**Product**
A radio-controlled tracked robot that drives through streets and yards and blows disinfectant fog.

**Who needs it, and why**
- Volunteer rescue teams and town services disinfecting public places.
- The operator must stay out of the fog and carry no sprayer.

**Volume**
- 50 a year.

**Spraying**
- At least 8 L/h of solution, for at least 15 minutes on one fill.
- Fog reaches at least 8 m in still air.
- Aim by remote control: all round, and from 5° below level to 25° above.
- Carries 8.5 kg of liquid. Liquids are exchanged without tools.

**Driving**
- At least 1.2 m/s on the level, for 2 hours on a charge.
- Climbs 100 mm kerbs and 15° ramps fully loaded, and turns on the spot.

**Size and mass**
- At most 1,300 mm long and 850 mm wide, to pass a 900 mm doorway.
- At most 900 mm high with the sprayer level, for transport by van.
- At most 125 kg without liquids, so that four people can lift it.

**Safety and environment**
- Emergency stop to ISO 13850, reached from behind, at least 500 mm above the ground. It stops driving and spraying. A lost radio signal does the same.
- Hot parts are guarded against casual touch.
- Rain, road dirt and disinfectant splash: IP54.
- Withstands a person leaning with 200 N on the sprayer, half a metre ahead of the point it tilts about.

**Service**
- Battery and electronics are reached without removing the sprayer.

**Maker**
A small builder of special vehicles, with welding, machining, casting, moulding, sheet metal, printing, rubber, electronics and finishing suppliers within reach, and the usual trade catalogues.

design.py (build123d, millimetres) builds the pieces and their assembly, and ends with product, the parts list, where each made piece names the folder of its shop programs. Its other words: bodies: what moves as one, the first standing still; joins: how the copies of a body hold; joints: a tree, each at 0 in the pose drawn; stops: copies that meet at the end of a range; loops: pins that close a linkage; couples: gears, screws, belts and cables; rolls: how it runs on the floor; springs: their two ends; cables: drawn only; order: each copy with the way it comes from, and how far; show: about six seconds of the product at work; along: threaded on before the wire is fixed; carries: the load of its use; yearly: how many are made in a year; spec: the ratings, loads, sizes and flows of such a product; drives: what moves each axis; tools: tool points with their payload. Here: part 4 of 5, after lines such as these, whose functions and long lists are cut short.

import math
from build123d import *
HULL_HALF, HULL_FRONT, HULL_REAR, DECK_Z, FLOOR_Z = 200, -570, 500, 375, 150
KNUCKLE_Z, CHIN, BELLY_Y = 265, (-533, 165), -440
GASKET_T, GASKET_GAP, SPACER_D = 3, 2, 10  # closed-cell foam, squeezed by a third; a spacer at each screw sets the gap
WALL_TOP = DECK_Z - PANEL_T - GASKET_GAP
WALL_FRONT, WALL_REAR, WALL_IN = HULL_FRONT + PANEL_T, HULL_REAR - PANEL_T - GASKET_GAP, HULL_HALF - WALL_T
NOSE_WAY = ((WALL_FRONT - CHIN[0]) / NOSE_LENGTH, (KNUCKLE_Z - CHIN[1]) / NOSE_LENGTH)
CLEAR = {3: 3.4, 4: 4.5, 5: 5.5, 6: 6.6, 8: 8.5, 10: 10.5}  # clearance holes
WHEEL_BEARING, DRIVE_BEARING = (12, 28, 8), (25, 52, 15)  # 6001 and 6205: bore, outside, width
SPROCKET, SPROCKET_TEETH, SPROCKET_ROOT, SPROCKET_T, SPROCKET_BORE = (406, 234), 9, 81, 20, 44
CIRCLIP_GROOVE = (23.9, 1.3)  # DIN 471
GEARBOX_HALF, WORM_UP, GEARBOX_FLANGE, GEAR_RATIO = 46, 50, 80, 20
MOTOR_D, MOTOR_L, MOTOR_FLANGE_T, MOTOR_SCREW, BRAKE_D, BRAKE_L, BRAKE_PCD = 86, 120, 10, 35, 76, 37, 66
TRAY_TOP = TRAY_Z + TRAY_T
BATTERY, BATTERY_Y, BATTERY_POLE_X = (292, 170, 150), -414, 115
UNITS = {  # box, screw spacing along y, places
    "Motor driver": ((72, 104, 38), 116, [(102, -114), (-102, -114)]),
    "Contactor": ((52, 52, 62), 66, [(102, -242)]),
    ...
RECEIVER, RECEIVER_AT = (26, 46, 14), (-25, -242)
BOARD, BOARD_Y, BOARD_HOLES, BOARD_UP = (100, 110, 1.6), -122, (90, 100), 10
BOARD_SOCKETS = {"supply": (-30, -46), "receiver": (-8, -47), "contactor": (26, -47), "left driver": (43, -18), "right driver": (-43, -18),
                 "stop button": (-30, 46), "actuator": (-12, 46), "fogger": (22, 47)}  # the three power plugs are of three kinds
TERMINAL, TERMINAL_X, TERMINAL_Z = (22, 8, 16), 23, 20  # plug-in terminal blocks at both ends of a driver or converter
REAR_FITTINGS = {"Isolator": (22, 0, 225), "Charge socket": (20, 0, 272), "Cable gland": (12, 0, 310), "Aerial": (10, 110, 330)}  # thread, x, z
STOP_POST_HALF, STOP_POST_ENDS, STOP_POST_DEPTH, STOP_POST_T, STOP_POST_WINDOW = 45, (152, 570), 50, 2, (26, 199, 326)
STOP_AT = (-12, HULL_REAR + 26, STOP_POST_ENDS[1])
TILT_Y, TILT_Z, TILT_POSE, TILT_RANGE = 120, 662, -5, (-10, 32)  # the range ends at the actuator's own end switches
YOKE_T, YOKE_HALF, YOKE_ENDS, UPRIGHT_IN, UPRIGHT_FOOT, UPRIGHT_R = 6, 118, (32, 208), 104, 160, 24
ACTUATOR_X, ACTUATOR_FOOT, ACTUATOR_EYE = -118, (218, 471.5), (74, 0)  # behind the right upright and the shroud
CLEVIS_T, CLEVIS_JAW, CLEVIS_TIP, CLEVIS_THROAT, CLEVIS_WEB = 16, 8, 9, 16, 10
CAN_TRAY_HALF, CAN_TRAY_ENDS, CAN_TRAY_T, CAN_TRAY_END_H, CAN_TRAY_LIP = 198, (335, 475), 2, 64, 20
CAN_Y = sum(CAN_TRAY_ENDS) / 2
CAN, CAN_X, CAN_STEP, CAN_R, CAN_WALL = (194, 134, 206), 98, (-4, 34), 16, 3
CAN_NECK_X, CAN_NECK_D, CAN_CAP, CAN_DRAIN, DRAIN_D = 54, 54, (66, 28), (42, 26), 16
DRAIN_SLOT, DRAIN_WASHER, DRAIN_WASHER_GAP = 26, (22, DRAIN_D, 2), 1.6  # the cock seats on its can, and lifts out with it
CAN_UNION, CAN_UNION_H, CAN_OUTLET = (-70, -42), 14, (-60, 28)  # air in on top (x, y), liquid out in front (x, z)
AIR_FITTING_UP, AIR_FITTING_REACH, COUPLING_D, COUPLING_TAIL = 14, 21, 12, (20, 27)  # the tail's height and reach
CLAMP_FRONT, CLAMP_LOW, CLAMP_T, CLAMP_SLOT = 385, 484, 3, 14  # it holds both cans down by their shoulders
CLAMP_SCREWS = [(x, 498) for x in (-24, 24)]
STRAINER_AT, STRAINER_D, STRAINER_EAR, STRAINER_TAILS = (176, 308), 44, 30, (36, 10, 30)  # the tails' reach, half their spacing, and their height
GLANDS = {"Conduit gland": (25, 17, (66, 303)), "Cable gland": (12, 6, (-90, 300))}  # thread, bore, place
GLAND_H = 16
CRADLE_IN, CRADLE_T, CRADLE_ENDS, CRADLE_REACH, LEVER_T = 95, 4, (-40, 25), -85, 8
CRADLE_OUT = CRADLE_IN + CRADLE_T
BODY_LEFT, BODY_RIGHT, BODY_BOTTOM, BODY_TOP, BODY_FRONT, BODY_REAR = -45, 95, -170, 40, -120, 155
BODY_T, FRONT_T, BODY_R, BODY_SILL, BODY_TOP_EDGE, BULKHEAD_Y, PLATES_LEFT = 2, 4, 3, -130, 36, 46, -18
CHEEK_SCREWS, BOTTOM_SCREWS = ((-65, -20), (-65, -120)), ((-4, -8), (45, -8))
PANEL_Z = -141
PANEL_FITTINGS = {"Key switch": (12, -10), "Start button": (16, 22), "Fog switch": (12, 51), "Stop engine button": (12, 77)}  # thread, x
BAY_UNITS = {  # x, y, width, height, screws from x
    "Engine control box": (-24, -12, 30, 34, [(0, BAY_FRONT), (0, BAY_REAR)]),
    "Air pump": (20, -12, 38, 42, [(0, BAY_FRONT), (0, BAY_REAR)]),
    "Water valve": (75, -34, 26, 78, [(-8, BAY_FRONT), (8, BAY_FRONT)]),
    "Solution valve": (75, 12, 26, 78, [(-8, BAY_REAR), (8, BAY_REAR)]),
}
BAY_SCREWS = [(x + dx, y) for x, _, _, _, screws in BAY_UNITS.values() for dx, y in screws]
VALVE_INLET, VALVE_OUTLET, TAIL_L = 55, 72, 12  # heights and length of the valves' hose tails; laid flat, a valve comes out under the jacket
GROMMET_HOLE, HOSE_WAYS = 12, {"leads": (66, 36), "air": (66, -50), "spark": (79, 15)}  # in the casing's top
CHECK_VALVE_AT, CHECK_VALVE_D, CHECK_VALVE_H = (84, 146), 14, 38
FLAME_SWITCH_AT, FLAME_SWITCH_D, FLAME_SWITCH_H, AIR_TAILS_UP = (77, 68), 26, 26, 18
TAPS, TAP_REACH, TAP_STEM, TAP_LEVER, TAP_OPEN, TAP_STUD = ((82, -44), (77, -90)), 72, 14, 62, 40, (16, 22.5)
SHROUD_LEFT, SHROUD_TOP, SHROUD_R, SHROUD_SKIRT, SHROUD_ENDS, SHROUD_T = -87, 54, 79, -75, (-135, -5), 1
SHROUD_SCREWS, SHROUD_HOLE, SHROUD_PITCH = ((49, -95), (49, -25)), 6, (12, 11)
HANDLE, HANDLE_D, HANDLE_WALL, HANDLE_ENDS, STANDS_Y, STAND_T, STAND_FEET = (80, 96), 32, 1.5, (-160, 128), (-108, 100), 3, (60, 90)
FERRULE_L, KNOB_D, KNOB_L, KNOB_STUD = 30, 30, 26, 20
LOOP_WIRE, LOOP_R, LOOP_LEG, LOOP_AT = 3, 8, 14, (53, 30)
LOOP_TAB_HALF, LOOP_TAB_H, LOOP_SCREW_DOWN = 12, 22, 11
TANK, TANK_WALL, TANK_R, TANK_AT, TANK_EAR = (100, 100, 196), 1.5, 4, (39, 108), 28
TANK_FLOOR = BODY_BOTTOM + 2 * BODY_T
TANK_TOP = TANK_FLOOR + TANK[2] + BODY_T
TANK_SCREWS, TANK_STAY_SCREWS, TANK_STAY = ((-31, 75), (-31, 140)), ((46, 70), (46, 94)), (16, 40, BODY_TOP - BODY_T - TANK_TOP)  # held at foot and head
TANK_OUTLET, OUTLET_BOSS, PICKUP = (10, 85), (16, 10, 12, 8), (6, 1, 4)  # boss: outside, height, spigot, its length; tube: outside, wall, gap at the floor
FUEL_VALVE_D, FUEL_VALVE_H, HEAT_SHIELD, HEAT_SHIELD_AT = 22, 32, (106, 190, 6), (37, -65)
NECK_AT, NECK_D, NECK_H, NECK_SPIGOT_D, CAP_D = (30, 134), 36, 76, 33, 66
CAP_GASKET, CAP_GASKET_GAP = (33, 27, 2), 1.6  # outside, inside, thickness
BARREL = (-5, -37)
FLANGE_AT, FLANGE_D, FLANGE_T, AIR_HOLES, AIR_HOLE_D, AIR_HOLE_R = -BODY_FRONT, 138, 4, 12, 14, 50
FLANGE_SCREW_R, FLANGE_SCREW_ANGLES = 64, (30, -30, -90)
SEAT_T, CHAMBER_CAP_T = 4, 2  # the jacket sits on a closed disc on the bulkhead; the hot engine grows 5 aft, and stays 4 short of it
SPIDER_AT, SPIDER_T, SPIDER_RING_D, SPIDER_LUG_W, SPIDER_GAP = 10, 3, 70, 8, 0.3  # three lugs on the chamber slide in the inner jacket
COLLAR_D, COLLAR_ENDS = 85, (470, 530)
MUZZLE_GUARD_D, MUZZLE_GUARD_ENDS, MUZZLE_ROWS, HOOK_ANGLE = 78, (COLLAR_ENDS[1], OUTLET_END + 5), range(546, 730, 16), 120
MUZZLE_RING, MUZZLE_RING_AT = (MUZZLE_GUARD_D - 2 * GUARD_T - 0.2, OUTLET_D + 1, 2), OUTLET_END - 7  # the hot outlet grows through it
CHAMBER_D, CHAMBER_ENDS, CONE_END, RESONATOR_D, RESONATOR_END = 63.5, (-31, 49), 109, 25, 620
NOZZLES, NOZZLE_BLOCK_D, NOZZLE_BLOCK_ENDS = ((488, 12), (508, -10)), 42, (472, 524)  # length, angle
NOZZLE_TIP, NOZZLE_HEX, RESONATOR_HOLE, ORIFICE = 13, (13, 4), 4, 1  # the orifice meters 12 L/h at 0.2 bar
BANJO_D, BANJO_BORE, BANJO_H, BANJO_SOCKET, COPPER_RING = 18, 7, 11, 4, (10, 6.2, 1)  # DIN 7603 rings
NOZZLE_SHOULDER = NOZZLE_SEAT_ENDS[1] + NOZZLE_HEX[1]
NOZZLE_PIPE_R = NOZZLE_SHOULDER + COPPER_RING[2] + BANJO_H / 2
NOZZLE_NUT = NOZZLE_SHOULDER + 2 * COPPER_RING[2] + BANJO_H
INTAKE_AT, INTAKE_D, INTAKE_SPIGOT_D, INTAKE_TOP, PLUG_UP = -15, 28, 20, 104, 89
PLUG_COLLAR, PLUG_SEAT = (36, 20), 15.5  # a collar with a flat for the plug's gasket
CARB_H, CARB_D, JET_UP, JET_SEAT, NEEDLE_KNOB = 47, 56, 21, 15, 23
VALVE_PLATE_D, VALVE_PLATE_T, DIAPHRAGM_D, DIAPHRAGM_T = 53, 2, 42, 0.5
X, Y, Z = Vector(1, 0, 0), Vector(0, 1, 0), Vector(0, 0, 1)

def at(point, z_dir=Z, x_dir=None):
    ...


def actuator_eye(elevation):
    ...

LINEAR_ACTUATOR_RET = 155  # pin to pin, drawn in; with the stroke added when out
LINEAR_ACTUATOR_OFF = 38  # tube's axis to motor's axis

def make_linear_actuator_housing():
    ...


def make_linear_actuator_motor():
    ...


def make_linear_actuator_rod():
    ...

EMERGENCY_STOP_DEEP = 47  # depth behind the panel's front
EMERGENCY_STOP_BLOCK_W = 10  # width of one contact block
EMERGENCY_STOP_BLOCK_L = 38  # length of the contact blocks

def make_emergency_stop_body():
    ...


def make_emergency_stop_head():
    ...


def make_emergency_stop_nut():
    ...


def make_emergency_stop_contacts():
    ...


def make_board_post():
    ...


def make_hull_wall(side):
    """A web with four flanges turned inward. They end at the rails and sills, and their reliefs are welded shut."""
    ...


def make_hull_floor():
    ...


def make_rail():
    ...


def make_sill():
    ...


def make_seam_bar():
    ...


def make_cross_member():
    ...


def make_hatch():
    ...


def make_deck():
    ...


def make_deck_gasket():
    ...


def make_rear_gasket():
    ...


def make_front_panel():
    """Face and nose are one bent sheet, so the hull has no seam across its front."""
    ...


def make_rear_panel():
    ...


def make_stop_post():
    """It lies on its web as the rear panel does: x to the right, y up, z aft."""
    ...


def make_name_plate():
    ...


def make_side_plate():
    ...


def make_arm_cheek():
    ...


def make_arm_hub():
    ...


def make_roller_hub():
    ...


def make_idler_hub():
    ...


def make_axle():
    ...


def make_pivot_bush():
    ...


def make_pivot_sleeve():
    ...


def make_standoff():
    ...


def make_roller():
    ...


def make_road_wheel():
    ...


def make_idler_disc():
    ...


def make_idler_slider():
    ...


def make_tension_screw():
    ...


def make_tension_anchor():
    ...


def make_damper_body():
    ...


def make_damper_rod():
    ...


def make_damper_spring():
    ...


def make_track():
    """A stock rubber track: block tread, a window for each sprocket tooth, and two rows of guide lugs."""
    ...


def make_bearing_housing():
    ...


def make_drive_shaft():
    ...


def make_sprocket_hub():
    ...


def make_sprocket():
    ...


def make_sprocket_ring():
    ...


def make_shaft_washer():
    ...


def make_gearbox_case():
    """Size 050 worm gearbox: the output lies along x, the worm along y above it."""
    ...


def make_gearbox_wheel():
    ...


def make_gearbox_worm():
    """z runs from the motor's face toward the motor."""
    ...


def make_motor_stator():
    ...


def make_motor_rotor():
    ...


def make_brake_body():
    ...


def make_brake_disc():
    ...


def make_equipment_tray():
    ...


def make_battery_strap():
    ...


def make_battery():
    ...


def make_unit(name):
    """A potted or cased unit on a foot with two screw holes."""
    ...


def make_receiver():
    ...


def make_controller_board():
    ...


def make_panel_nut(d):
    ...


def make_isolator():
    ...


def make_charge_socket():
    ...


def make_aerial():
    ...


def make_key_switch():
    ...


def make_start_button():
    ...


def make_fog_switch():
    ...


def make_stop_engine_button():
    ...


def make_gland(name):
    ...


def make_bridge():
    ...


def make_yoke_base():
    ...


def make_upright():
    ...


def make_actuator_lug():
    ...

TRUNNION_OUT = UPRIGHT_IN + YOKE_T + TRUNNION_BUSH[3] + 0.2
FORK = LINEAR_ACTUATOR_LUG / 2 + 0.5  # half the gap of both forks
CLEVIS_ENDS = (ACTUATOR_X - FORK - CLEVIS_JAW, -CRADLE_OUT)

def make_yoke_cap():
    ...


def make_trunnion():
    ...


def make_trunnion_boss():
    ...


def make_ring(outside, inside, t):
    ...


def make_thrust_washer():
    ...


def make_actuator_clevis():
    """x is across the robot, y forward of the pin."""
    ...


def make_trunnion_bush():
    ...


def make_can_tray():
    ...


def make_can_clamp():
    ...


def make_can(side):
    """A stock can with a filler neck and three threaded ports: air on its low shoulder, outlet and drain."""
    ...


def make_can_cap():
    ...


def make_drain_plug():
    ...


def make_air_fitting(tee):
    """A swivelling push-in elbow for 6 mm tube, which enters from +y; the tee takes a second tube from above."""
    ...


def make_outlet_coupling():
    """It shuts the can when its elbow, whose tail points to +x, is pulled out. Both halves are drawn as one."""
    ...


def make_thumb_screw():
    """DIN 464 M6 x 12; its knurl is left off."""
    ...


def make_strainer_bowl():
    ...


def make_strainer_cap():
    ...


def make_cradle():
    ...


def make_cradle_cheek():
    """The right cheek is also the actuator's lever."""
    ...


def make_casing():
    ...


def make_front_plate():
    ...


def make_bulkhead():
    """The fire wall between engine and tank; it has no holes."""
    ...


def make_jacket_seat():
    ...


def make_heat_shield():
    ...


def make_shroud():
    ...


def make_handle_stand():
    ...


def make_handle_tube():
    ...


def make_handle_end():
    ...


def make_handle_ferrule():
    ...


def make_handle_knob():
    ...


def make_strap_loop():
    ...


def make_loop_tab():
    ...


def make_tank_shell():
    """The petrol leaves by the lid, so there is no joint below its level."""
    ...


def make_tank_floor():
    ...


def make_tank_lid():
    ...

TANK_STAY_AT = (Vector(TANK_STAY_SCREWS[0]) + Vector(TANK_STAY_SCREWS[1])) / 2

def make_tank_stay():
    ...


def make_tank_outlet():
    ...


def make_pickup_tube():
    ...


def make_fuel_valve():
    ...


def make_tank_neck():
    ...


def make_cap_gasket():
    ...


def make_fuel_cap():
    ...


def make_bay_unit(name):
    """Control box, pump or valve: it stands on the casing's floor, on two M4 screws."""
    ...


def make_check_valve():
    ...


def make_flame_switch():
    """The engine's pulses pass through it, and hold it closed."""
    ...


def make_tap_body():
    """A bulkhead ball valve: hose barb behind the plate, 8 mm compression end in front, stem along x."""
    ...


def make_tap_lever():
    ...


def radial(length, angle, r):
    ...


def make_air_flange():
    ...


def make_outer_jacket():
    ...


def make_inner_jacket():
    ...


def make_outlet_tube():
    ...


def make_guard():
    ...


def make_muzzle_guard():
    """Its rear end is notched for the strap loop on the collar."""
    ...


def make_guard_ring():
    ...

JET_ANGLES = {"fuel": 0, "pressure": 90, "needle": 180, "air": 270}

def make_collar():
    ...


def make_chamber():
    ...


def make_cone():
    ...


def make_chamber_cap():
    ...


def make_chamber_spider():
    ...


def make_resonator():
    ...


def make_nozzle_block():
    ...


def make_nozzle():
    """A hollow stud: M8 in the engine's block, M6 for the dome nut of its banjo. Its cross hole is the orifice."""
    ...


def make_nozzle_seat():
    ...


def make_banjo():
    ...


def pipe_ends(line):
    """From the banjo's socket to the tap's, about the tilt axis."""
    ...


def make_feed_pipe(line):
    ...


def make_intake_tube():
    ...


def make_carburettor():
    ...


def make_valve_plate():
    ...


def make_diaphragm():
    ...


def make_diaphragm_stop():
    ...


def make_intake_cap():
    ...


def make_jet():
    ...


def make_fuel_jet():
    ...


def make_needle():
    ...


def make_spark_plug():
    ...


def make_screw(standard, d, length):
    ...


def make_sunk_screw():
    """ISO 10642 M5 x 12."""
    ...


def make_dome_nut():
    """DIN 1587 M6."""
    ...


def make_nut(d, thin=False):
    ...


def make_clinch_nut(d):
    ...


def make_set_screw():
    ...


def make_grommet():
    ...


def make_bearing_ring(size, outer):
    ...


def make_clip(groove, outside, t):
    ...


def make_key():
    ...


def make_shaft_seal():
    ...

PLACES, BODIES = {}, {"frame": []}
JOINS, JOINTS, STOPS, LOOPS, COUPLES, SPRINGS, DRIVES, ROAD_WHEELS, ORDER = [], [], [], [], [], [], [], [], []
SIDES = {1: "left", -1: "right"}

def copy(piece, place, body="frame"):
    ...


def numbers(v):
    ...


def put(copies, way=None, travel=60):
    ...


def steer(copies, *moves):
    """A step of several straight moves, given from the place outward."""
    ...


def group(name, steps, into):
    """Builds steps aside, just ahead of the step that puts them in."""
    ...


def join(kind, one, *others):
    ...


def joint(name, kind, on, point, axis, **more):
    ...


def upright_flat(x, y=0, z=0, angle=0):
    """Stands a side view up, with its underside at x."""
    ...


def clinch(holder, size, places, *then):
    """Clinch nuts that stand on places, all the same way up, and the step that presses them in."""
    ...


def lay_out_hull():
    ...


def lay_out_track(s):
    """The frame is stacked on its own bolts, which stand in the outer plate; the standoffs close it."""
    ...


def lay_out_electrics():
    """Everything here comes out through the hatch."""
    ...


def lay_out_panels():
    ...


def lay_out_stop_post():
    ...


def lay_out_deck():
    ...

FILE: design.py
def lay_out_fogger():
    tilt = joint("tilt", "hinge", "frame", (0, TILT_Y, TILT_Z), -X, range=[a - TILT_POSE for a in TILT_RANGE])
    on = lambda piece, place=Location(), body=tilt: copy(piece, FOGGER * place, body)
    barrel = lambda piece, place=Location(): on(piece, BARREL_AXIS * place)
    facing = lambda x, y, z: at((x, y, z), -Y, X)
    aft, up = FOGGER.y_axis.direction, FOGGER.z_axis.direction
    turned_way = lambda place: (FOGGER * BARREL_AXIS * place).z_axis.direction
    steps = []

    # body and handle, TIG welded
    casing, plate, bulkhead = on("Casing"), on("Front plate", facing(0, BODY_FRONT + FRONT_T, 0)), on("Bulkhead", facing(0, BULKHEAD_Y + BODY_T, 0))
    stands = [on("Handle stand", facing(0, y, 0)) for y in STANDS_Y]
    handle, end = on("Handle tube", at((HANDLE[0], 0, HANDLE[1]), Y)), on("Handle end", at((HANDLE[0], HANDLE_ENDS[1], HANDLE[1]), Y))
    ferrule, knob = (on(piece, facing(HANDLE[0], HANDLE_ENDS[0] - n, HANDLE[1])) for piece, n in (("Handle ferrule", 0), ("Handle knob", FERRULE_L)))
    tab, loop = (on(piece, facing(LOOP_AT[0], BODY_FRONT - out, LOOP_AT[1])) for piece, out in (("Loop tab", 0), ("Strap loop", BODY_T + LOOP_WIRE / 2)))
    join("weld", casing, plate, bulkhead, *stands)
    join("weld", handle, end, ferrule, *stands)
    join("weld", loop, tab)
    boss, seat = on("Trunnion boss", at((BODY_RIGHT - BODY_T, 0, 0), -X)), on("Jacket seat", facing(BARREL[0], BULKHEAD_Y, BARREL[1]))
    grommets = [on("Grommet", Pos(*p, BODY_TOP - BODY_T / 2)) for p in HOSE_WAYS.values()]
    under_top = lambda points: [FOGGER * at((*p, BODY_TOP - BODY_T), -Z) for p in points]
    join("weld", boss, casing)
    join("weld", seat, bulkhead)
    join("snap", casing, *grommets)
    steps += [put(casing), clinch(casing, 5, [FOGGER * Pos(*p, BODY_BOTTOM + BODY_T) for p in BOTTOM_SCREWS], 60 * up, -180 * X),
              clinch(casing, 5, [FOGGER * at((BODY_RIGHT - BODY_T, *p), -X) for p in CHEEK_SCREWS], -160 * X),
              clinch(casing, 4, under_top(SHROUD_SCREWS), -160 * X), put(boss, -X, 160), put(bulkhead, aft, 130), clinch(casing, 5, under_top([CHECK_VALVE_AT, FLAME_SWITCH_AT]), -160 * X),
              put(seat, -aft, 180), put(plate, -aft), put(stands, up), put(handle, up),
              put(end, aft), put(ferrule, -aft), put(knob, -aft), steer(grommets, 15 * up, -160 * X)]
    steps.append(put(group("strap eye", [put(tab), put(loop, -aft)], steps), -aft))
    steps.append(put(on("Button screw M5x6", facing(LOOP_AT[0], BODY_FRONT - BODY_T, LOOP_AT[1] - LOOP_SCREW_DOWN)), -aft))

    for name, (_, x) in PANEL_FITTINGS.items():
        place = facing(x, BODY_FRONT, PANEL_Z)
        steps += [put(on(name, place), -aft), steer(on(f"{name} nut", place * at((0, 0, -FRONT_T), -Z)), 30 * aft, 50 * up - X * x, -120 * X)]
    for n, (x, z) in enumerate(TAPS):
        place, stem = facing(x, BODY_FRONT, z), Pos(0, 0, TAP_STEM)
        tap = joint(f"tap {n + 1}", "hinge", tilt, (FOGGER * place * stem).position, X, range=[0, 90])
        unit = [on("Tap body", place), on("Tap lever", place * stem, tap)]
        JOINTS[-1]["holds_by"] = unit
        steps += [put(unit, -aft), steer(on("Thin nut M10x1", place * at((0, 0, -FRONT_T), -Z, Y)), 40 * aft, -180 * X),
                  put(on("Dome nut M6", place * stem * at(X * TAP_STUD[0], X), tap), X)]
    for name, (x, *_) in reversed(BAY_UNITS.items()):
        steps.append(steer(on(name, Pos(x, 0, BODY_BOTTOM + BODY_T)), 50 * up, -180 * X))
    steps.append(put([on("Button screw M4x8", at((*p, BODY_BOTTOM), -Z)) for p in BAY_SCREWS], -up))

    # pulse-jet engine in its jackets, TIG welded
    chamber, cone, resonator, block = (barrel(p) for p in ("Chamber", "Cone", "Resonator", "Nozzle block"))
    cap, spider = barrel("Chamber cap", Pos(0, 0, CHAMBER_ENDS[0] - CHAMBER_CAP_T)), barrel("Chamber spider", Pos(0, 0, SPIDER_AT))
    riser = at((0, 0, INTAKE_AT), Y, X)
    intake = barrel("Intake tube", riser)
    join("weld", chamber, cone, cap, spider, intake)
    join("weld", resonator, cone, block)
    flange, outlet, inner, outer = barrel("Air flange", Pos(0, 0, FLANGE_AT)), barrel("Outlet tube"), barrel("Inner jacket"), barrel("Outer jacket")
    guard, ring, collar = barrel("Guard"), barrel("Guard ring"), barrel("Collar")
    muzzle, muzzle_ring = barrel("Muzzle guard"), barrel("Muzzle ring", Pos(0, 0, MUZZLE_RING_AT))
    hook = barrel("Strap loop", at(radial(COLLAR_ENDS[1] + LOOP_WIRE / 2, HOOK_ANGLE, COLLAR_D / 2 + 3), Z, radial(0, HOOK_ANGLE - 90, 1)))
    join("weld", flange, outlet, inner, outer, guard, ring)
    join("weld", collar, guard, outlet, hook, muzzle)
    join("weld", muzzle, muzzle_ring)
    built = [put(flange), put(outlet, -aft), put(inner, aft), put(outer, aft, 180), put(guard, -aft, 630), put(ring, -aft, 630), put(collar, -aft, 280), put(hook, -aft, 220)]
    built.append(put(group("muzzle guard", [put(muzzle), put(muzzle_ring, -aft)], built), -aft, 220))
    built.append(put(group("engine", [put(chamber), put(spider, -aft), put(cone, -aft), put(cap, aft), put(intake, up), put(resonator, -aft), put(block, -aft, 160)], built), aft, 690))
    for n, (length, angle) in reversed(list(enumerate(NOZZLES))):
        place = at((0, 0, length), radial(0, angle, 1), -Z)
        start, finish = pipe_ends(n)
        sideways = Vector(finish.X - start.X, 0, finish.Z - start.Z)
        way, out = turned_way(place), lambda piece, r: barrel(piece, place * Pos(0, 0, r))
        sleeve, banjo, pipe = out("Nozzle seat", 0), out("Banjo", NOZZLE_PIPE_R), on(("Upper feed pipe", "Lower feed pipe")[n], at(start, Y.cross(sideways), Y))
        join("weld", sleeve, collar)  # once its nozzle is tight
        join("solder", pipe, banjo)  # hard silver solder, on the bench
        join("crimp", pipe, f"Tap body-{n + 1}")  # the olive of a compression end, which a spanner undoes
        built += [put(sleeve, way), put(out("Nozzle", 0), way), put(out("Copper ring", NOZZLE_SHOULDER), way)]
        built.append(put(group(f"feed pipe {n + 1}", [put(banjo), put(pipe, aft)], built), way))
        built += [put(out("Copper ring", NOZZLE_NUT - COPPER_RING[2]), way), put(out("Dome nut M6", NOZZLE_NUT), way)]
    steps.append(put(group("barrel", built, steps), -aft, 280))
    steps += [put([barrel("Button screw M4x8", Pos(radial(FLANGE_AT + FLANGE_T, a, FLANGE_SCREW_R))) for a in FLANGE_SCREW_ANGLES], -aft, 30),
              steer(on("Shroud"), 22 * up, -8 * X, 160 * up), put([on("Button screw M4x6", Pos(*p, BODY_TOP + SHROUD_T)) for p in SHROUD_SCREWS], up, 120)]

    # carburettor with its diaphragm valve
    carb = riser * Pos(0, 0, INTAKE_TOP)
    seat, ports = carb * Pos(0, 0, CARB_H), {use: carb * at((0, 0, JET_UP), radial(0, a, 1)) for use, a in JET_ANGLES.items()}
    valve = [put(barrel("Valve plate", seat)), put(barrel("Diaphragm", seat * Pos(0, 0, -DIAPHRAGM_T)), -up), put(barrel("Diaphragm stop", seat * Pos(0, 0, -DIAPHRAGM_T)), -up),
             put(barrel("Button screw M5x10", seat * Pos(0, 0, VALVE_PLATE_T)), up)]
    port = ports.pop("needle")
    built = [put(barrel("Carburettor", carb)), *[put(barrel("Fuel jet" if use == "fuel" else "Jet", jet), turned_way(jet)) for use, jet in ports.items()]]
    needle = [put(barrel("Needle", port)), put(barrel("Thin nut M6", port * Pos(0, 0, JET_SEAT)), -turned_way(port))]  # a screw that is set once and locked by the nut, so it has no joint
    built.append(put(group("needle", needle, built), turned_way(port)))
    built.append(put(group("intake valve", valve, built), up))
    built.append(put(barrel("Intake cap", seat * Pos(0, 0, VALVE_PLATE_T)), up))
    steps.append(put(group("carburettor", built, steps), up))
    steps.append(put(barrel("Spark plug", riser * at((PLUG_SEAT, 0, PLUG_UP), X, Y)), X, 110))

    # fuel tank, TIG welded
    shell, floor, lid = (on(piece, Pos(*TANK_AT, z)) for piece, z in (("Tank shell", TANK_FLOOR), ("Tank floor", TANK_FLOOR - BODY_T), ("Tank lid", TANK_TOP - BODY_T)))
    neck, outlet, stay = (on(piece, Pos(x, y, TANK_TOP)) for piece, (x, y, *_) in (("Tank neck", NECK_AT), ("Tank outlet", TANK_OUTLET), ("Tank stay", TANK_STAY_AT)))
    pickup, shield = on("Pickup tube", Pos(*TANK_OUTLET)), on("Heat shield", facing(HEAT_SHIELD_AT[0], BULKHEAD_Y + BODY_T + HEAT_SHIELD[2], HEAT_SHIELD_AT[1]))
    join("weld", shell, floor, lid)
    join("weld", lid, neck, outlet, stay)
    join("weld", pickup, outlet)
    join("glue", shield, bulkhead)
    built = [put(floor), clinch(floor, 5, [FOGGER * Pos(*p, TANK_FLOOR) for p in TANK_SCREWS]), put(shell, up), put(lid, up), put([neck, stay], up)]
    built.append(put(group("pickup", [put(outlet), put(pickup, -up)], built), up, 280))
    mouth = Pos(*NECK_AT, TANK_TOP + NECK_H)
    steps.append(put(shield, aft, 130))
    steps.append(put(group("fuel tank", built, steps), aft, 140))
    steps += [put([on("Button screw M5x8", at((*p, BODY_BOTTOM), -Z)) for p in TANK_SCREWS], -up), put([on("Button screw M4x6", Pos(*p, BODY_TOP)) for p in TANK_STAY_SCREWS], up, 120),
              put(on("Fuel valve", Pos(*TANK_OUTLET, TANK_TOP + OUTLET_BOSS[1])), up, 120),
              put(on("Cap gasket", mouth * Pos(0, 0, (CAP_GASKET_GAP - CAP_GASKET[2]) / 2)), up), put(on("Fuel cap", mouth * Pos(0, 0, CAP_GASKET_GAP)), up),
              steer(on("Check valve", Pos(*CHECK_VALVE_AT, BODY_TOP)), 8 * up, 70 * X), steer(on("Flame switch", Pos(*FLAME_SWITCH_AT, BODY_TOP)), 8 * up, 70 * X)]

    # cradle, MIG welded
    cradle, cheek = on("Cradle"), on("Cradle cheek", upright_flat(-CRADLE_OUT))
    clevis = on("Actuator clevis", at((0, ACTUATOR_EYE[0], ACTUATOR_EYE[1] + CLEVIS_T / 2), -Z, X))
    join("weld", cheek, cradle, clevis)
    carrier = group("cradle", [put(cradle), put(cheek, -X), put(clevis, -X)], steps)
    steps += [put(carrier, -up, 260), put([on("Button screw M5x10", at((*p, BODY_BOTTOM - CRADLE_T), -Z)) for p in BOTTOM_SCREWS], -up),
              put([on("Button screw M5x10", at((CRADLE_OUT, *p), X)) for p in CHEEK_SCREWS], X)]
    ORDER.append(put(group("fogger", steps, ORDER), Z, 300))
    for s, length in zip(SIDES, (30, 25)):
        ORDER.extend([put(on("Thrust washer", at((s * (CRADLE_OUT + 0.5), 0, 0), s * X)), Z, 160), put(on("Trunnion", at((0, 0, 0), s * X)), s * X, 120),
                      put(on(f"Button screw M8x{length}", at((s * (TRUNNION_OUT + 2), 0, 0), s * X)), s * X, 120)])

    # tilt actuator; the lock nuts of its two pins are only run up snug
    foot, eye = Vector(ACTUATOR_X, *ACTUATOR_FOOT), Vector(ACTUATOR_X, *actuator_eye(TILT_POSE))
    way, length = (eye - foot).normalized(), (eye - foot).length
    swing = joint("actuator swing", "hinge", "frame", foot, X)
    stroke = joint("tilt actuator", "slide", swing, foot, way, range=[round(math.dist(ACTUATOR_FOOT, actuator_eye(a)) - length, 2) for a in reversed(TILT_RANGE)])
    standing = at(foot, way, way.cross(-X))
    actuator = [copy("Actuator housing", standing, swing), copy("Actuator motor", standing, swing), copy("Actuator rod", standing * Pos(0, 0, length - LINEAR_ACTUATOR_RET), stroke)]
    LOOPS.append({"between": [stroke, tilt], "at": numbers(eye), "axis": [1, 0, 0]})
    DRIVES.append({"joint": tilt, "by": actuator[::2], "rated": 78, "peak": 78, "speed": 5, "brake": True})
    ORDER.extend([put(actuator, Y, 260),
                  put(copy("Cap screw M6x45", at(foot - X * (FORK + YOKE_T), -X)), -X, 160), put(copy("Lock nut M6", at(foot + X * (FORK + YOKE_T), X)), X, 30),
                  put(on("Cap screw M6x55", at((CLEVIS_ENDS[0], *ACTUATOR_EYE), -X)), -X, 120), steer(on("Lock nut M6", at((LEVER_T - CRADLE_OUT, *ACTUATOR_EYE), X)), 20 * X, 120 * up)])


def can_port(s, x, y, z):
    return Vector(s * (CAN_X + x), CAN_Y + y, DECK_Z + CAN_TRAY_T + z)


def air_port(s):
    return can_port(s, *CAN_UNION, CAN[2] - CAN_STEP[1] + CAN_UNION_H)


def outlet_port(s):
    return can_port(s, CAN_OUTLET[0], -CAN[1] / 2, CAN_OUTLET[1])


def lay_out_cans():
    """A can lifts out closed once the clamp is off and its hoses are unplugged."""
    for s, name, fitting in ((1, "Solution can", "Air tee"), (-1, "Water can", "Air elbow")):
        can, drain = copy(name, Pos(can_port(s, 0, 0, 0))), at(can_port(s, CAN[0] / 2, *CAN_DRAIN), s * X)
        join("rests", can, "Can tray-1")
        steps = [put(can), put(copy("Drain washer", drain * Pos(0, 0, (DRAIN_WASHER_GAP - DRAIN_WASHER[2]) / 2)), s * X), put(copy("Drain plug", drain * Pos(0, 0, DRAIN_WASHER_GAP)), s * X),
                 put(copy("Outlet coupling", at(outlet_port(s), -Y, s * X)), -Y), put(copy(fitting, Pos(air_port(s))), Z), put(copy("Can cap", Pos(can_port(s, CAN_NECK_X, 0, CAN[2]))), Z)]
        ORDER.append(put(group(name.lower(), steps, ORDER), Z, 260))
    clamp = copy("Can clamp", Location())
    nuts = clinch(clamp, 6, [at((x, HULL_REAR - CLAMP_T, z), -Y) for x, z in CLAMP_SCREWS])
    ORDER.append(put(group("can clamp", [put(clamp), nuts], ORDER), Z, 120))
    ORDER.append(put([copy("Thumb screw", at((x, HULL_REAR + STOP_POST_T, z), Y)) for x, z in CLAMP_SCREWS], Y))


NOSE = at((0, *CHIN), X.cross(Vector(0, *NOSE_WAY)), X)
TOP, FRONT, REAR = Pos(0, 0, WALL_TOP), at((0, WALL_FRONT, 0), -Y, X), at((0, WALL_REAR, 0), Y, -X)
FOGGER = Pos(0, TILT_Y, TILT_Z) * Rot(-TILT_POSE, 0, 0)
BARREL_AXIS = at((BARREL[0], 0, BARREL[1]), -Y, X)

lay_out_hull()
for side_sign in SIDES:
    lay_out_track(side_sign)
lay_out_electrics()
lay_out_panels()
lay_out_deck()
lay_out_stop_post()
lay_out_fogger()
lay_out_cans()


# ======== Cables and hoses ========
# Hose clips, cable ties, lugs and plugs are left undrawn
CABLES = []
RED, BLACK, GREY, BLUE, HOSE = "red plastic", "black rubber", "grey plastic", "#1c3f94 plastic", "clear"


def run(body, *corners):
    """A stretch that is held to one body by cable ties. The fogger's corners are measured from its tilt axis."""
    return body, [(FOGGER * Pos(p)).position if body == "tilt" else Vector(p) for p in corners]


def cable(d, finish, *runs):
    """Corners are rounded to a little over three diameters; between two runs the cable hangs slack."""
    through = []
    for body, corners in runs:
        ways = [(b - a).normalized() for a, b in zip(corners, corners[1:])]
        points = [(corners[0], ways[0])]
        for corner, before, after in zip(corners[1:], ways, ways[1:]):
            leg = 3.1 * d * math.tan(math.radians(before.get_angle(after)) / 2)
            points += [(corner - before * leg, before), (corner + after * leg, after)]
        points.append((corners[-1], ways[-1]))
        kept = [here for here, following in zip(points, points[1:]) if (following[0] - here[0]).dot(here[1]) > 1 or here is points[0]] + points[-1:]
        through += [[body, [round(n, 1) for n in p], numbers(way)] for p, way in kept]
    CABLES.append({"d": d, "finish": finish, "through": through})


def wire(d, finish, *corners):
    cable(d, finish, run("frame", *corners))


def unit_place(name, x=0, y=0, z=0, n=0):
    return Vector(*UNITS[name][2][n], TRAY_TOP) + Vector(x, y, z)


def stud(name, end):
    (_, d, h), _, _ = UNITS[name]
    return unit_place(name, 0, end * d / 4, h + 8)


def terminal(name, x, end, n=0):
    return unit_place(name, x, end * (UNITS[name][0][1] / 2 + TERMINAL[1]), TERMINAL_Z, n)


def socket(name):
    x, y = BOARD_SOCKETS[name]
    return Vector(x, BOARD_Y + y, TRAY_TOP + BOARD_UP + BOARD[2])


def level(point, z):
    return Vector(point.X, point.Y, z)


def lay_power():
    plus, minus = (Vector(s * BATTERY_POLE_X, BATTERY_Y, TRAY_TOP + BATTERY[2] + 7) for s in SIDES)
    fuse_in, fuse_out, contactor_in, contactor_out = (stud(name, end) for name in ("Fuse holder", "Contactor") for end in (-1, 1))
    isolator, charge = (Vector(REAR_FITTINGS[name][1], HULL_REAR - depth, REAR_FITTINGS[name][2]) for name, depth in (("Isolator", 52), ("Charge socket", 22)))
    wire(7, RED, plus + Y * 9, plus + Y * 110, level(fuse_in, plus.Z), fuse_in)
    wire(7, RED, fuse_out, level(fuse_out, 262), (-59, -154, 262), (-59, 290, 262), isolator + (-4, -60, 0), isolator - X * 4)
    wire(7, RED, isolator + X * 4, isolator + (4, -30, 0), (4, 380, 255), (-45, 300, 290), (-45, -194, 290), level(contactor_in, 290), contactor_in)
    for n, s in enumerate(SIDES):
        driver_plus, driver_minus = (terminal("Motor driver", e * s * TERMINAL_X, -1, n) for e in (-1, 1))
        if s > 0:
            wire(7, RED, contactor_out + (0, 6, -3), contactor_out + (0, 31, -1), driver_plus - Y * 26, driver_plus)
            wire(7, BLACK, minus + (5, 7, 0), minus + (5, 128, 0), (140, -286, 312), (140, -200, 280), driver_minus - Y * 26, driver_minus)
        else:
            wire(7, RED, contactor_out + (-6, 0, -4), (40, -204, 240), (-84, -198, 240), driver_plus - Y * 24, driver_plus)
            wire(7, BLACK, minus + (-5, 7, 0), minus + (-5, 128, 0), (-125, -198, 270), driver_minus - Y * 24, driver_minus)
    feed, back = terminal("Converter", TERMINAL_X, -1), terminal("Converter", -TERMINAL_X, -1)
    (converter_in, converter_out), (charge_in, charge_out) = ([unit_place("Blade fuses", x, end * 16, UNITS["Blade fuses"][0][2]) for end in (1, -1)] for x in (-5, 5))
    wire(3, RED, contactor_in + (-6, 0, -4), (60, -246, 242), (20, -246, 242), level(converter_in, 242), converter_in)
    wire(3, RED, converter_out, level(converter_out, 222), (-30, -300, 210), feed - Y * 22, feed)
    wire(3, RED, fuse_out + (-6, 0, -2), level(charge_in, 218), charge_in)
    wire(3, BLACK, minus - X * 9, minus - X * 25, (-140, -309, minus.Z), back - Y * 22, back)
    wire(3, RED, charge + X * 3, charge + (3, -40, 0), (62, 380, 225), (62, -140, 250), (12, -200, 250), level(charge_out, 250), charge_out)
    wire(3, BLACK, charge - X * 3, charge + (-3, -60, 0), (44, 350, 345), (44, -314, 345), (-92, -314, 345), (-92, minus.Y, minus.Z), minus + X * 9)


def lay_drives():
    for n, s in enumerate(SIDES):
        motor = Vector(s * (WALL_IN - GEARBOX_HALF), SPROCKET[0] - GEARBOX_FLANGE, SPROCKET[1] + WORM_UP)
        sockets, brake = motor + (0, 12 - MOTOR_L, -MOTOR_D / 2 - 6), motor + (-s * 20, -MOTOR_L - BRAKE_L, 0)
        phases, hall, coil = (terminal("Motor driver", s * x, 1, n) for x in (TERMINAL_X, 5 - TERMINAL_X, -5 - TERMINAL_X))
        wire(9, BLACK, sockets + X * 6 * s, sockets + (6 * s, -30, 0), phases + Y * 34, phases)
        wire(5, GREY, sockets - X * 9 * s, sockets + (-9 * s, -22, 0), hall + Y * 28, hall)
        wire(4, BLACK, brake, brake - Y * 22, coil + Y * 20, coil)
        plug, driver = socket(f"{SIDES[s]} driver"), unit_place("Motor driver", -s * 30, -26, UNITS["Motor driver"][0][2], n)
        wire(4, GREY, plug, level(plug, 230), level(driver, 230), driver)


def lay_controls():
    supply, out = socket("supply"), terminal("Converter", TERMINAL_X, 1)
    wire(4, BLACK, out, out + (8, 9, 0), (-48, -190, 214), level(supply, 216), supply)
    radio, receiver = socket("receiver"), Vector(*RECEIVER_AT, TRAY_TOP + RECEIVER[2])
    wire(4, GREY, receiver + Y * 16, level(receiver + Y * 16, 215), level(radio, 215), radio)
    aerial = Vector(REAR_FITTINGS["Aerial"][1], HULL_REAR - 18, REAR_FITTINGS["Aerial"][2])
    wire(3, BLACK, aerial, aerial - Y * 50, (-10, 400, 330), level(receiver - Y * 16, 325), receiver - Y * 16)
    coil = socket("contactor")
    wire(4, BLACK, coil, level(coil, 222), (72, -208, 222), unit_place("Contactor", -15, 21, 46))
    stop, gland = socket("stop button"), Vector(REAR_FITTINGS["Cable gland"][1], HULL_REAR, REAR_FITTINGS["Cable gland"][2])
    button = Vector(STOP_AT) + (EMERGENCY_STOP_BLOCK_W / 2, EMERGENCY_STOP_BLOCK_L / 2 - 5, -EMERGENCY_STOP_DEEP)
    wire(5, BLACK, stop, level(stop, 275), (-24, 240, 275), gland - Y * 130, (gland.X, button.Y, gland.Z), level(button, CLAMP_LOW), button)  # four cores
    small, large = (Vector(*GLANDS[name][2], DECK_Z + GLAND_H) for name in ("Cable gland", "Conduit gland"))
    lead = PLACES["Actuator housing"][0] * at((-0.9 * LINEAR_ACTUATOR_OFF, 0, -6), -Z)
    plug = socket("actuator")
    cable(5, BLACK, run("frame", plug, level(plug, 305), (-12, 220, 305), level(small, 340), small + Z * 4), run("actuator swing", lead.position + lead.z_axis.direction * 3, lead.position))
    plug = socket("fogger")
    coil = [level(large, 441), (136, 224, 438), (220, 228, 441), (214, 324, 460), (128, 317, 458)]
    cable(16, BLACK, run("frame", plug, level(plug, 270), level(large, 270), *coil), run("tilt", *beside_tank(-110, -146), (WAY_X, 24, -146)))


WAY_X = -32  # hoses and conduit enter the fogger beside its fuel tank


def beside_tank(high, low):
    return [(WAY_X, BODY_REAR + 5, high), (WAY_X, 130, high), (WAY_X, 82, low)]


def lay_fogger_lines():
    fogger = lambda d, finish, *corners: cable(d, finish, run("tilt", *corners))
    hole = lambda use, z: Vector(*HOSE_WAYS[use], z)
    floor = BODY_BOTTOM + BODY_T
    (box_x, _, _, box_h, _), (pump_x, _, _, pump_h, _), (valve_x, water_y, valve_w, valve_h, _), (_, solution_y, *_) = BAY_UNITS.values()
    valve_r, valve_reach = valve_w / 2 - 0.5, valve_w / 2 + TAIL_L
    water_inlet, solution_inlet = (Vector(valve_x - valve_reach, y, floor + VALVE_INLET) for y in (water_y, solution_y))
    fuel_valve, switch, valve = Vector(*TANK_OUTLET, TANK_TOP + OUTLET_BOSS[1]), Vector(*FLAME_SWITCH_AT, BODY_TOP), Vector(*CHECK_VALVE_AT, BODY_TOP)
    intake = Vector(BARREL[0], -INTAKE_AT, BARREL[1])
    jet = lambda use, out=0: intake + radial(INTAKE_TOP + JET_UP, JET_ANGLES[use], JET_SEAT + 15 + out)
    tails = [Vector(x, BODY_FRONT + 26, z) for x, z in TAPS]

    # two-core leads from the engine control box
    for n, (_, x) in enumerate(PANEL_FITTINGS.values()):
        back, lane, inlet = Vector(x, BODY_FRONT + 25, PANEL_Z), -83 + 3 * n, Vector(box_x - 10 + 6 * n, -46, -152 + 4 * n)
        fogger(2, GREY, back, (x, lane, PANEL_Z), (inlet.X, lane + 8, inlet.Z), inlet)
    for finish, z in ((RED, -150), (BLACK, -154)):
        fogger(3, finish, (box_x + 15, -36, z), (pump_x - 19, -36, z))
    for y, z in ((solution_y, -147), (water_y, -152)):
        fogger(4, BLACK, (box_x + 10, 23, z), (box_x + 10, 41, z), (46, 41, z), (46, y, z), (valve_x - valve_r, y, z))
    for unit, d, x, z in ((fuel_valve, FUEL_VALVE_D, -2, -138), (switch, FLAME_SWITCH_D, 2, -142)):
        top = hole("leads", 52) + X * x
        side = level(unit, top.Z) + (top - level(unit, top.Z)).normalized() * d / 2
        fogger(3, BLACK, (box_x + 10, 23, z), (box_x + 10, top.Y, z), level(top, z), top, side)
    plug = intake + (PLUG_SEAT + 56, 0, PLUG_UP)
    fogger(4, BLACK, plug, hole("spark", plug.Z), hole("spark", 10), (62, -10, -55), (48, -10, -108), (-15, -10, -108), (-15, -10, floor + box_h))

    tail = fuel_valve + Z * (FUEL_VALVE_H + TAIL_L)
    fogger(6, HOSE, tail, tail + Z * 22, (jet("fuel", 23).X, 46, tail.Z + 22), jet("fuel", 23), jet("fuel"))
    fogger(6, HOSE, (pump_x + 8, -47, floor + pump_h), (pump_x + 8, -47, -102), hole("air", -80), hole("air", 74), jet("air", 30), jet("air"))

    # engine pressure, through flame switch and check valve, to both cans
    switch_reach, check_reach, high = FLAME_SWITCH_D / 2 + TAIL_L, CHECK_VALVE_D / 2 + TAIL_L, Z * AIR_TAILS_UP
    inlet, outlet, onward = switch + high - X * switch_reach, switch + high + Y * switch_reach, valve + high - Y * check_reach
    fogger(6, BLACK, jet("pressure"), jet("pressure", inlet.Y - jet("pressure").Y), inlet - X * 18, inlet)
    fogger(6, BLACK, outlet, outlet + Y * 11, onward - Y * 10, onward)
    tee, elbow = (air_port(s) + (0, AIR_FITTING_REACH, AIR_FITTING_UP) for s in SIDES)
    top = air_port(1) + Z * (AIR_FITTING_UP + AIR_FITTING_REACH)
    cable(6, BLACK, run("tilt", valve + (0, check_reach, 6), (84, 190, 46), (88, 228, -8), (84, 180, -48), (58, 182, -52)), run("frame", top + Z * 4, top))
    wire(6, BLACK, tee, tee + Y * 22, elbow + Y * 22, elbow)

    # solution by strainer, solenoid valve and tap 1; cooling water by its own solenoid valve and tap 2
    outlets = [outlet_port(s) + (s * COUPLING_TAIL[1], -COUPLING_TAIL[0], 0) for s in SIDES]
    reach, apart, up = STRAINER_TAILS
    strainer_in, strainer_out = (Vector(*STRAINER_AT, DECK_Z) + (-reach, y, up) for y in (apart, -apart))
    wire(10, HOSE, outlets[0], strainer_in)
    cable(14, BLUE, run("frame", strainer_out, strainer_out - X * 40, strainer_out + (-46, 0, 95)),
          run("tilt", *beside_tank(-70, solution_inlet.Z), (WAY_X, solution_y, solution_inlet.Z), solution_inlet))
    tail = Vector(valve_x, solution_y, floor + valve_h + TAIL_L)
    fogger(8, HOSE, tail, level(tail, tails[0].Z), tails[0] + Y * 30, tails[0])
    cable(8, HOSE, run("frame", outlets[1], outlets[1] - X * 103, outlets[1] + (-103, -5, 165)),
          run("tilt", *beside_tank(-20, -98)[:2], (WAY_X - 2, 70, -98), (WAY_X - 2, water_y, -102), water_inlet - X * 20, water_inlet))
    tail = Vector(valve_x, water_y - valve_reach, floor + VALVE_OUTLET)
    fogger(8, HOSE, tail, tail - Y * 7, tails[1] + Y * 7, tails[1])


lay_power()
lay_drives()
lay_controls()
lay_fogger_lines()


def copies(piece, shape):
    return [place * shape for place in PLACES[piece]]


if __name__ == "__main__":
    assembly = Compound(children=[
        *copies("Hull floor", make_hull_floor()),  # Hull floor
        *copies("Left wall", make_hull_wall(1)),  # Left wall
        *copies("Right wall", make_hull_wall(-1)),  # Right wall
        *copies("Cross member", make_cross_member()),  # Cross member
        *copies("Rail", make_rail()),  # Rail
        *copies("Sill", make_sill()),  # Sill
        *copies("Seam bar", make_seam_bar()),  # Seam bar
        *copies("Deck", make_deck()),  # Deck
        *copies("Hatch", make_hatch()),  # Hatch
        *copies("Front panel", make_front_panel()),  # Front panel
        *copies("Rear panel", make_rear_panel()),  # Rear panel
        *copies("Stop post", make_stop_post()),  # Stop post
        *copies("Deck gasket", make_deck_gasket()),  # Deck gasket
        *copies("Rear gasket", make_rear_gasket()),  # Rear gasket
        *copies("Gasket spacer", make_ring(SPACER_D, 5.3, GASKET_GAP)),  # Gasket spacer
        *copies("Name plate", make_name_plate()),  # Name plate
        *copies("Side plate", make_side_plate()),  # Side plate
        *copies("Arm cheek", make_arm_cheek()),  # Arm cheek
        *copies("Arm hub", make_arm_hub()),  # Arm hub
        *copies("Roller hub", make_roller_hub()),  # Roller hub
        *copies("Idler hub", make_idler_hub()),  # Idler hub
        *copies("Standoff", make_standoff()),  # Standoff
        *copies("Road wheel", make_road_wheel()),  # Road wheel
        *copies("Roller", make_roller()),  # Roller
        *copies("Idler disc", make_idler_disc()),  # Idler disc
        *copies("Idler slider", make_idler_slider()),  # Idler slider
        *copies("Tension anchor", make_tension_anchor()),  # Tension anchor
        *copies("Tension screw", make_tension_screw()),  # Tension screw
        *copies("Axle", make_axle()),  # Axle
        *copies("Pivot sleeve", make_pivot_sleeve()),  # Pivot sleeve
        *copies("Pivot bush", make_pivot_bush()),  # Pivot bush
        *copies("Damper body", make_damper_body()),  # Damper body
        *copies("Damper rod", make_damper_rod()),  # Damper rod
        *copies("Damper spring", make_damper_spring()),  # Damper spring
        *copies("Track", make_track()),  # Track
        *copies("Bearing housing", make_bearing_housing()),  # Bearing housing
        *copies("Drive shaft", make_drive_shaft()),  # Drive shaft
        *copies("Sprocket hub", make_sprocket_hub()),  # Sprocket hub
        *copies("Sprocket", make_sprocket()),  # Sprocket
        *copies("Sprocket ring", make_sprocket_ring()),  # Sprocket ring
        *copies("Shaft washer", make_shaft_washer()),  # Shaft washer
        *copies("Gearbox case", make_gearbox_case()),  # Gearbox case
        *copies("Gearbox wheel", make_gearbox_wheel()),  # Gearbox wheel
        *copies("Gearbox worm", make_gearbox_worm()),  # Gearbox worm
        *copies("Motor stator", make_motor_stator()),  # Motor stator
        *copies("Motor rotor", make_motor_rotor()),  # Motor rotor
        *copies("Brake body", make_brake_body()),  # Brake body
        *copies("Brake disc", make_brake_disc()),  # Brake disc
        *copies("Shaft seal", make_shaft_seal()),  # Shaft seal
        *copies("Circlip", make_clip(CIRCLIP_GROOVE[0], 30, 1.2)),  # Circlip
        *copies("Key", make_key()),  # Key
        *copies("Bearing 6001 outer ring", make_bearing_ring(WHEEL_BEARING, True)),  # Bearing 6001 outer ring
        *copies("Bearing 6001 inner ring", make_bearing_ring(WHEEL_BEARING, False)),  # Bearing 6001 inner ring
        *copies("Bearing 6205 outer ring", make_bearing_ring(DRIVE_BEARING, True)),  # Bearing 6205 outer ring
        *copies("Bearing 6205 inner ring", make_bearing_ring(DRIVE_BEARING, False)),  # Bearing 6205 inner ring
        *copies("Equipment tray", make_equipment_tray()),  # Equipment tray
        *copies("Battery strap", make_battery_strap()),  # Battery strap
        *copies("Controller board", make_controller_board()),  # Controller board
        *copies("Battery", make_battery()),  # Battery
        *copies("Motor driver", make_unit("Motor driver")),  # Motor driver
        *copies("Contactor", make_unit("Contactor")),  # Contactor
        *copies("Fuse holder", make_unit("Fuse holder")),  # Fuse holder
        *copies("Blade fuses", make_unit("Blade fuses")),  # Blade fuses
        *copies("Converter", make_unit("Converter")),  # Converter
        *copies("Receiver", make_receiver()),  # Receiver
        *copies("Board post", make_board_post()),  # Board post
        *copies("Isolator", make_isolator()),  # Isolator
        *copies("Isolator nut", make_panel_nut(22)),  # Isolator nut
        *copies("Charge socket", make_charge_socket()),  # Charge socket
        *copies("Charge socket nut", make_panel_nut(20)),  # Charge socket nut
        *copies("Aerial", make_aerial()),  # Aerial
        *copies("Aerial nut", make_panel_nut(10)),  # Aerial nut
        *copies("Key switch", make_key_switch()),  # Key switch
        *copies("Key switch nut", make_panel_nut(12)),  # Key switch nut
        *copies("Start button", make_start_button()),  # Start button
        *copies("Start button nut", make_panel_nut(16)),  # Start button nut
        *copies("Fog switch", make_fog_switch()),  # Fog switch
        *copies("Fog switch nut", make_panel_nut(12)),  # Fog switch nut
        *copies("Stop engine button", make_stop_engine_button()),  # Stop engine button
        *copies("Stop engine button nut", make_panel_nut(12)),  # Stop engine button nut
        *copies("Conduit gland", make_gland("Conduit gland")),  # Conduit gland
        *copies("Conduit gland nut", make_panel_nut(25)),  # Conduit gland nut

        *copies("Cable gland", make_gland("Cable gland")),  # Cable gland
        *copies("Cable gland nut", make_panel_nut(12)),  # Cable gland nut
        *copies("Stop button", make_emergency_stop_body()),  # Stop button
        *copies("Stop button head", make_emergency_stop_head()),  # Stop button head
        *copies("Stop button nut", make_emergency_stop_nut()),  # Stop button nut
        *copies("Stop button contacts", make_emergency_stop_contacts()),  # Stop button contacts
        *copies("Bridge", make_bridge()),  # Bridge
        *copies("Cradle", make_cradle()),  # Cradle
        *copies("Cradle cheek", make_cradle_cheek()),  # Cradle cheek
        *copies("Actuator clevis", make_actuator_clevis()),  # Actuator clevis
        *copies("Yoke base", make_yoke_base()),  # Yoke base
        *copies("Upright", make_upright()),  # Upright
        *copies("Actuator lug", make_actuator_lug()),  # Actuator lug
        *copies("Can tray", make_can_tray()),  # Can tray
        *copies("Can clamp", make_can_clamp()),  # Can clamp
        *copies("Yoke cap", make_yoke_cap()),  # Yoke cap
        *copies("Trunnion", make_trunnion()),  # Trunnion
        *copies("Thrust washer", make_thrust_washer()),  # Thrust washer
        *copies("Trunnion boss", make_trunnion_boss()),  # Trunnion boss
        *copies("Trunnion bush", make_trunnion_bush()),  # Trunnion bush
        *copies("Actuator housing", make_linear_actuator_housing()),  # Actuator housing
        *copies("Actuator motor", make_linear_actuator_motor()),  # Actuator motor
        *copies("Actuator rod", make_linear_actuator_rod()),  # Actuator rod
        *copies("Solution can", make_can(1)),  # Solution can
        *copies("Water can", make_can(-1)),  # Water can
        *copies("Can cap", make_can_cap()),  # Can cap
        *copies("Drain plug", make_drain_plug()),  # Drain plug
        *copies("Drain washer", make_ring(*DRAIN_WASHER)),  # Drain washer
        *copies("Outlet coupling", make_outlet_coupling()),  # Outlet coupling
        *copies("Air tee", make_air_fitting(True)),  # Air tee
        *copies("Air elbow", make_air_fitting(False)),  # Air elbow
        *copies("Thumb screw", make_thumb_screw()),  # Thumb screw
        *copies("Strainer bowl", make_strainer_bowl()),  # Strainer bowl
        *copies("Strainer cap", make_strainer_cap()),  # Strainer cap
        *copies("Casing", make_casing()),  # Casing
        *copies("Front plate", make_front_plate()),  # Front plate
        *copies("Bulkhead", make_bulkhead()),  # Bulkhead
        *copies("Shroud", make_shroud()),  # Shroud
        *copies("Handle stand", make_handle_stand()),  # Handle stand
        *copies("Handle tube", make_handle_tube()),  # Handle tube
        *copies("Handle end", make_handle_end()),  # Handle end
        *copies("Jacket seat", make_jacket_seat()),  # Jacket seat
        *copies("Heat shield", make_heat_shield()),  # Heat shield
        *copies("Loop tab", make_loop_tab()),  # Loop tab
        *copies("Strap loop", make_strap_loop()),  # Strap loop
        *copies("Tank shell", make_tank_shell()),  # Tank shell
        *copies("Tank floor", make_tank_floor()),  # Tank floor
        *copies("Tank lid", make_tank_lid()),  # Tank lid
        *copies("Tank outlet", make_tank_outlet()),  # Tank outlet
        *copies("Pickup tube", make_pickup_tube()),  # Pickup tube
        *copies("Tank stay", make_tank_stay()),  # Tank stay
        *copies("Air flange", make_air_flange()),  # Air flange
        *copies("Outer jacket", make_outer_jacket()),  # Outer jacket
        *copies("Inner jacket", make_inner_jacket()),  # Inner jacket
        *copies("Guard", make_guard()),  # Guard
        *copies("Guard ring", make_guard_ring()),  # Guard ring
        *copies("Muzzle guard", make_muzzle_guard()),  # Muzzle guard
        *copies("Muzzle ring", make_ring(*MUZZLE_RING)),  # Muzzle ring
        *copies("Collar", make_collar()),  # Collar
        *copies("Chamber", make_chamber()),  # Chamber
        *copies("Cone", make_cone()),  # Cone
        *copies("Chamber cap", make_chamber_cap()),  # Chamber cap
        *copies("Chamber spider", make_chamber_spider()),  # Chamber spider
        *copies("Resonator", make_resonator()),  # Resonator
        *copies("Valve plate", make_valve_plate()),  # Valve plate
        *copies("Outlet tube", make_outlet_tube()),  # Outlet tube
        *copies("Upper feed pipe", make_feed_pipe(0)),  # Upper feed pipe
        *copies("Lower feed pipe", make_feed_pipe(1)),  # Lower feed pipe
        *copies("Handle ferrule", make_handle_ferrule()),  # Handle ferrule
        *copies("Handle knob", make_handle_knob()),  # Handle knob
        *copies("Cap gasket", make_cap_gasket()),  # Cap gasket
        *copies("Tank neck", make_tank_neck()),  # Tank neck
        *copies("Fuel cap", make_fuel_cap()),  # Fuel cap
        *copies("Nozzle block", make_nozzle_block()),  # Nozzle block
        *copies("Nozzle", make_nozzle()),  # Nozzle
        *copies("Nozzle seat", make_nozzle_seat()),  # Nozzle seat
        *copies("Banjo", make_banjo()),  # Banjo
        *copies("Copper ring", make_ring(*COPPER_RING)),  # Copper ring
        *copies("Intake tube", make_intake_tube()),  # Intake tube
        *copies("Carburettor", make_carburettor()),  # Carburettor
        *copies("Intake cap", make_intake_cap()),  # Intake cap
        *copies("Diaphragm", make_diaphragm()),  # Diaphragm
        *copies("Diaphragm stop", make_diaphragm_stop()),  # Diaphragm stop
        *copies("Jet", make_jet()),  # Jet
        *copies("Fuel jet", make_fuel_jet()),  # Fuel jet
        *copies("Needle", make_needle()),  # Needle
        *copies("Spark plug", make_spark_plug()),  # Spark plug
        *copies("Engine control box", make_bay_unit("Engine control box")),  # Engine control box
        *copies("Air pump", make_bay_unit("Air pump")),  # Air pump
        *copies("Solution valve", make_bay_unit("Solution valve")),  # Solution valve
        *copies("Water valve", make_bay_unit("Water valve")),  # Water valve
        *copies("Fuel valve", make_fuel_valve()),  # Fuel valve
        *copies("Flame switch", make_flame_switch()),  # Flame switch
        *copies("Check valve", make_check_valve()),  # Check valve
        *copies("Tap body", make_tap_body()),  # Tap body
        *copies("Tap lever", make_tap_lever()),  # Tap lever
        *copies("Cap screw M3x6", make_screw("ISO4762", 3, 6)),  # Cap screw M3x6
        *copies("Cap screw M4x45", make_screw("ISO4762", 4, 45)),  # Cap screw M4x45
        *copies("Cap screw M6x20", make_screw("ISO4762", 6, 20)),  # Cap screw M6x20
        *copies("Cap screw M6x35", make_screw("ISO4762", 6, 35)),  # Cap screw M6x35
        *copies("Cap screw M6x45", make_screw("ISO4762", 6, 45)),  # Cap screw M6x45
        *copies("Cap screw M6x55", make_screw("ISO4762", 6, 55)),  # Cap screw M6x55
        *copies("Cap screw M8x20", make_screw("ISO4762", 8, 20)),  # Cap screw M8x20
        *copies("Cap screw M8x25", make_screw("ISO4762", 8, 25)),  # Cap screw M8x25
        *copies("Cap screw M8x45", make_screw("ISO4762", 8, 45)),  # Cap screw M8x45
        *copies("Cap screw M8x55", make_screw("ISO4762", 8, 55)),  # Cap screw M8x55
        *copies("Button screw M4x6", make_screw("ISO7380", 4, 6)),  # Button screw M4x6
        *copies("Button screw M4x8", make_screw("ISO7380", 4, 8)),  # Button screw M4x8
        *copies("Button screw M5x6", make_screw("ISO7380", 5, 6)),  # Button screw M5x6
        *copies("Button screw M5x8", make_screw("ISO7380", 5, 8)),  # Button screw M5x8
        *copies("Button screw M5x10", make_screw("ISO7380", 5, 10)),  # Button screw M5x10
        *copies("Button screw M5x12", make_screw("ISO7380", 5, 12)),  # Button screw M5x12
        *copies("Button screw M6x10", make_screw("ISO7380", 6, 10)),  # Button screw M6x10
        *copies("Button screw M6x12", make_screw("ISO7380", 6, 12)),  # Button screw M6x12
        *copies("Button screw M6x16", make_screw("ISO7380", 6, 16)),  # Button screw M6x16
        *copies("Button screw M8x25", make_screw("ISO7380", 8, 25)),  # Button screw M8x25
        *copies("Button screw M8x30", make_screw("ISO7380", 8, 30)),  # Button screw M8x30
        *copies("Seam screw M5x12", make_screw("ISO7380", 5, 12)),  # Seam screw M5x12
        *copies("Countersunk screw M5x12", make_sunk_screw()),  # Countersunk screw M5x12
        *copies("Frame bolt M10x130", make_screw("ISO4017", 10, 130)),  # Frame bolt M10x130
        *copies("Lock nut M6", make_nut(6)),  # Lock nut M6
        *copies("Lock nut M8", make_nut(8)),  # Lock nut M8
        *copies("Lock nut M10", make_nut(10)),  # Lock nut M10
        *copies("Dome nut M6", make_dome_nut()),  # Dome nut M6
        *copies("Clinch nut M4", make_clinch_nut(4)),  # Clinch nut M4
        *copies("Clinch nut M5", make_clinch_nut(5)),  # Clinch nut M5
        *copies("Clinch nut M6", make_clinch_nut(6)),  # Clinch nut M6
        *copies("Washer M10", make_ring(20, CLEAR[10], 2)),  # Washer M10
        *copies("Set screw M5x12", make_set_screw()),  # Set screw M5x12
        *copies("Grommet", make_grommet()),  # Grommet
        *copies("Thin nut M6", make_nut(6, thin=True)),  # Thin nut M6
        *copies("Thin nut M10x1", make_nut(10, thin=True)),  # Thin nut M10x1
        *copies("E-clip 7", make_clip(7, 14, 0.9)),  # E-clip 7
    ])


def made(folder, material, finish, **more):
    return {"folder": folder, "material": material, "finish": finish, **more}


def bought(name, material, finish, grams, **more):
    return {"bought": name, "material": material, "finish": finish, "grams": grams, **more}


def thread(male, d, pitch, start, end):
    """A thread between two points, or two heights on the z axis."""
    start, end = (numbers((0, 0, p) if isinstance(p, (int, float)) else p) for p in (start, end))
    return {"male": male, "d": d, "pitch": pitch, "from": start, "to": end}


def both(name, value):
    return {f"{side} {name}": value for side in SIDES.values()}


def liquid_line(n, liquid):
    """From a tap's hose tail to the tip of its nozzle."""
    inlet, tip = Pos(TAPS[n][0], BODY_FRONT + 22, TAPS[n][1]), BARREL_AXIS * Pos(radial(*NOZZLES[n], NOZZLE_TIP + 1))
    return {"of": liquid, "bar": 0.2, "in": numbers((FOGGER * inlet).position), "out": numbers((FOGGER * tip).position),
            "open": {f"tap {n + 1}": 0}, "shut": {f"tap {n + 1}": 90}, "bore": 0.8}


def can_threads(s):
    outlet, air = (port(s) - can_port(s, 0, 0, 0) for port in (outlet_port, air_port))
    return [thread(True, CAN_NECK_D, 4, (s * CAN_NECK_X, 0, CAN[2]), (s * CAN_NECK_X, 0, CAN[2] + CAN_CAP[1] - 2)),
            thread(False, DRAIN_D, 1.5, (s * CAN[0] / 2, *CAN_DRAIN), (s * (CAN[0] / 2 - 12), *CAN_DRAIN)),
            thread(False, COUPLING_D, 1.5, outlet, outlet + Y * 12), thread(False, 10, 1, air, air - Z * 8)]


AL6061, AL6063, AL5052, S235, STAINLESS = "aluminium 6061-T6", "aluminium 6063-T6", "aluminium 5052-H32", "mild steel S235", "stainless steel 304"
ACETAL, BRASS, C45 = "acetal (POM)", "brass C360", "steel C45"
DAMPER_UNIT = "coil-over shock absorber, 136 mm between eyes, stroke 23, spring 20 N/mm with 160 N preload"
GEARBOX_UNIT = "right-angle worm gearbox reducer, size 050, 20:1, hollow shaft 25"
MOTOR_UNIT = "brushless DC motor 86 mm, 24 V 500 W, 3000 rpm, 1.6 N m, with Hall sensors"
BRAKE_UNIT = "spring-applied brake 2 N m, 24 V, bore 10, 76 x 37, flange"
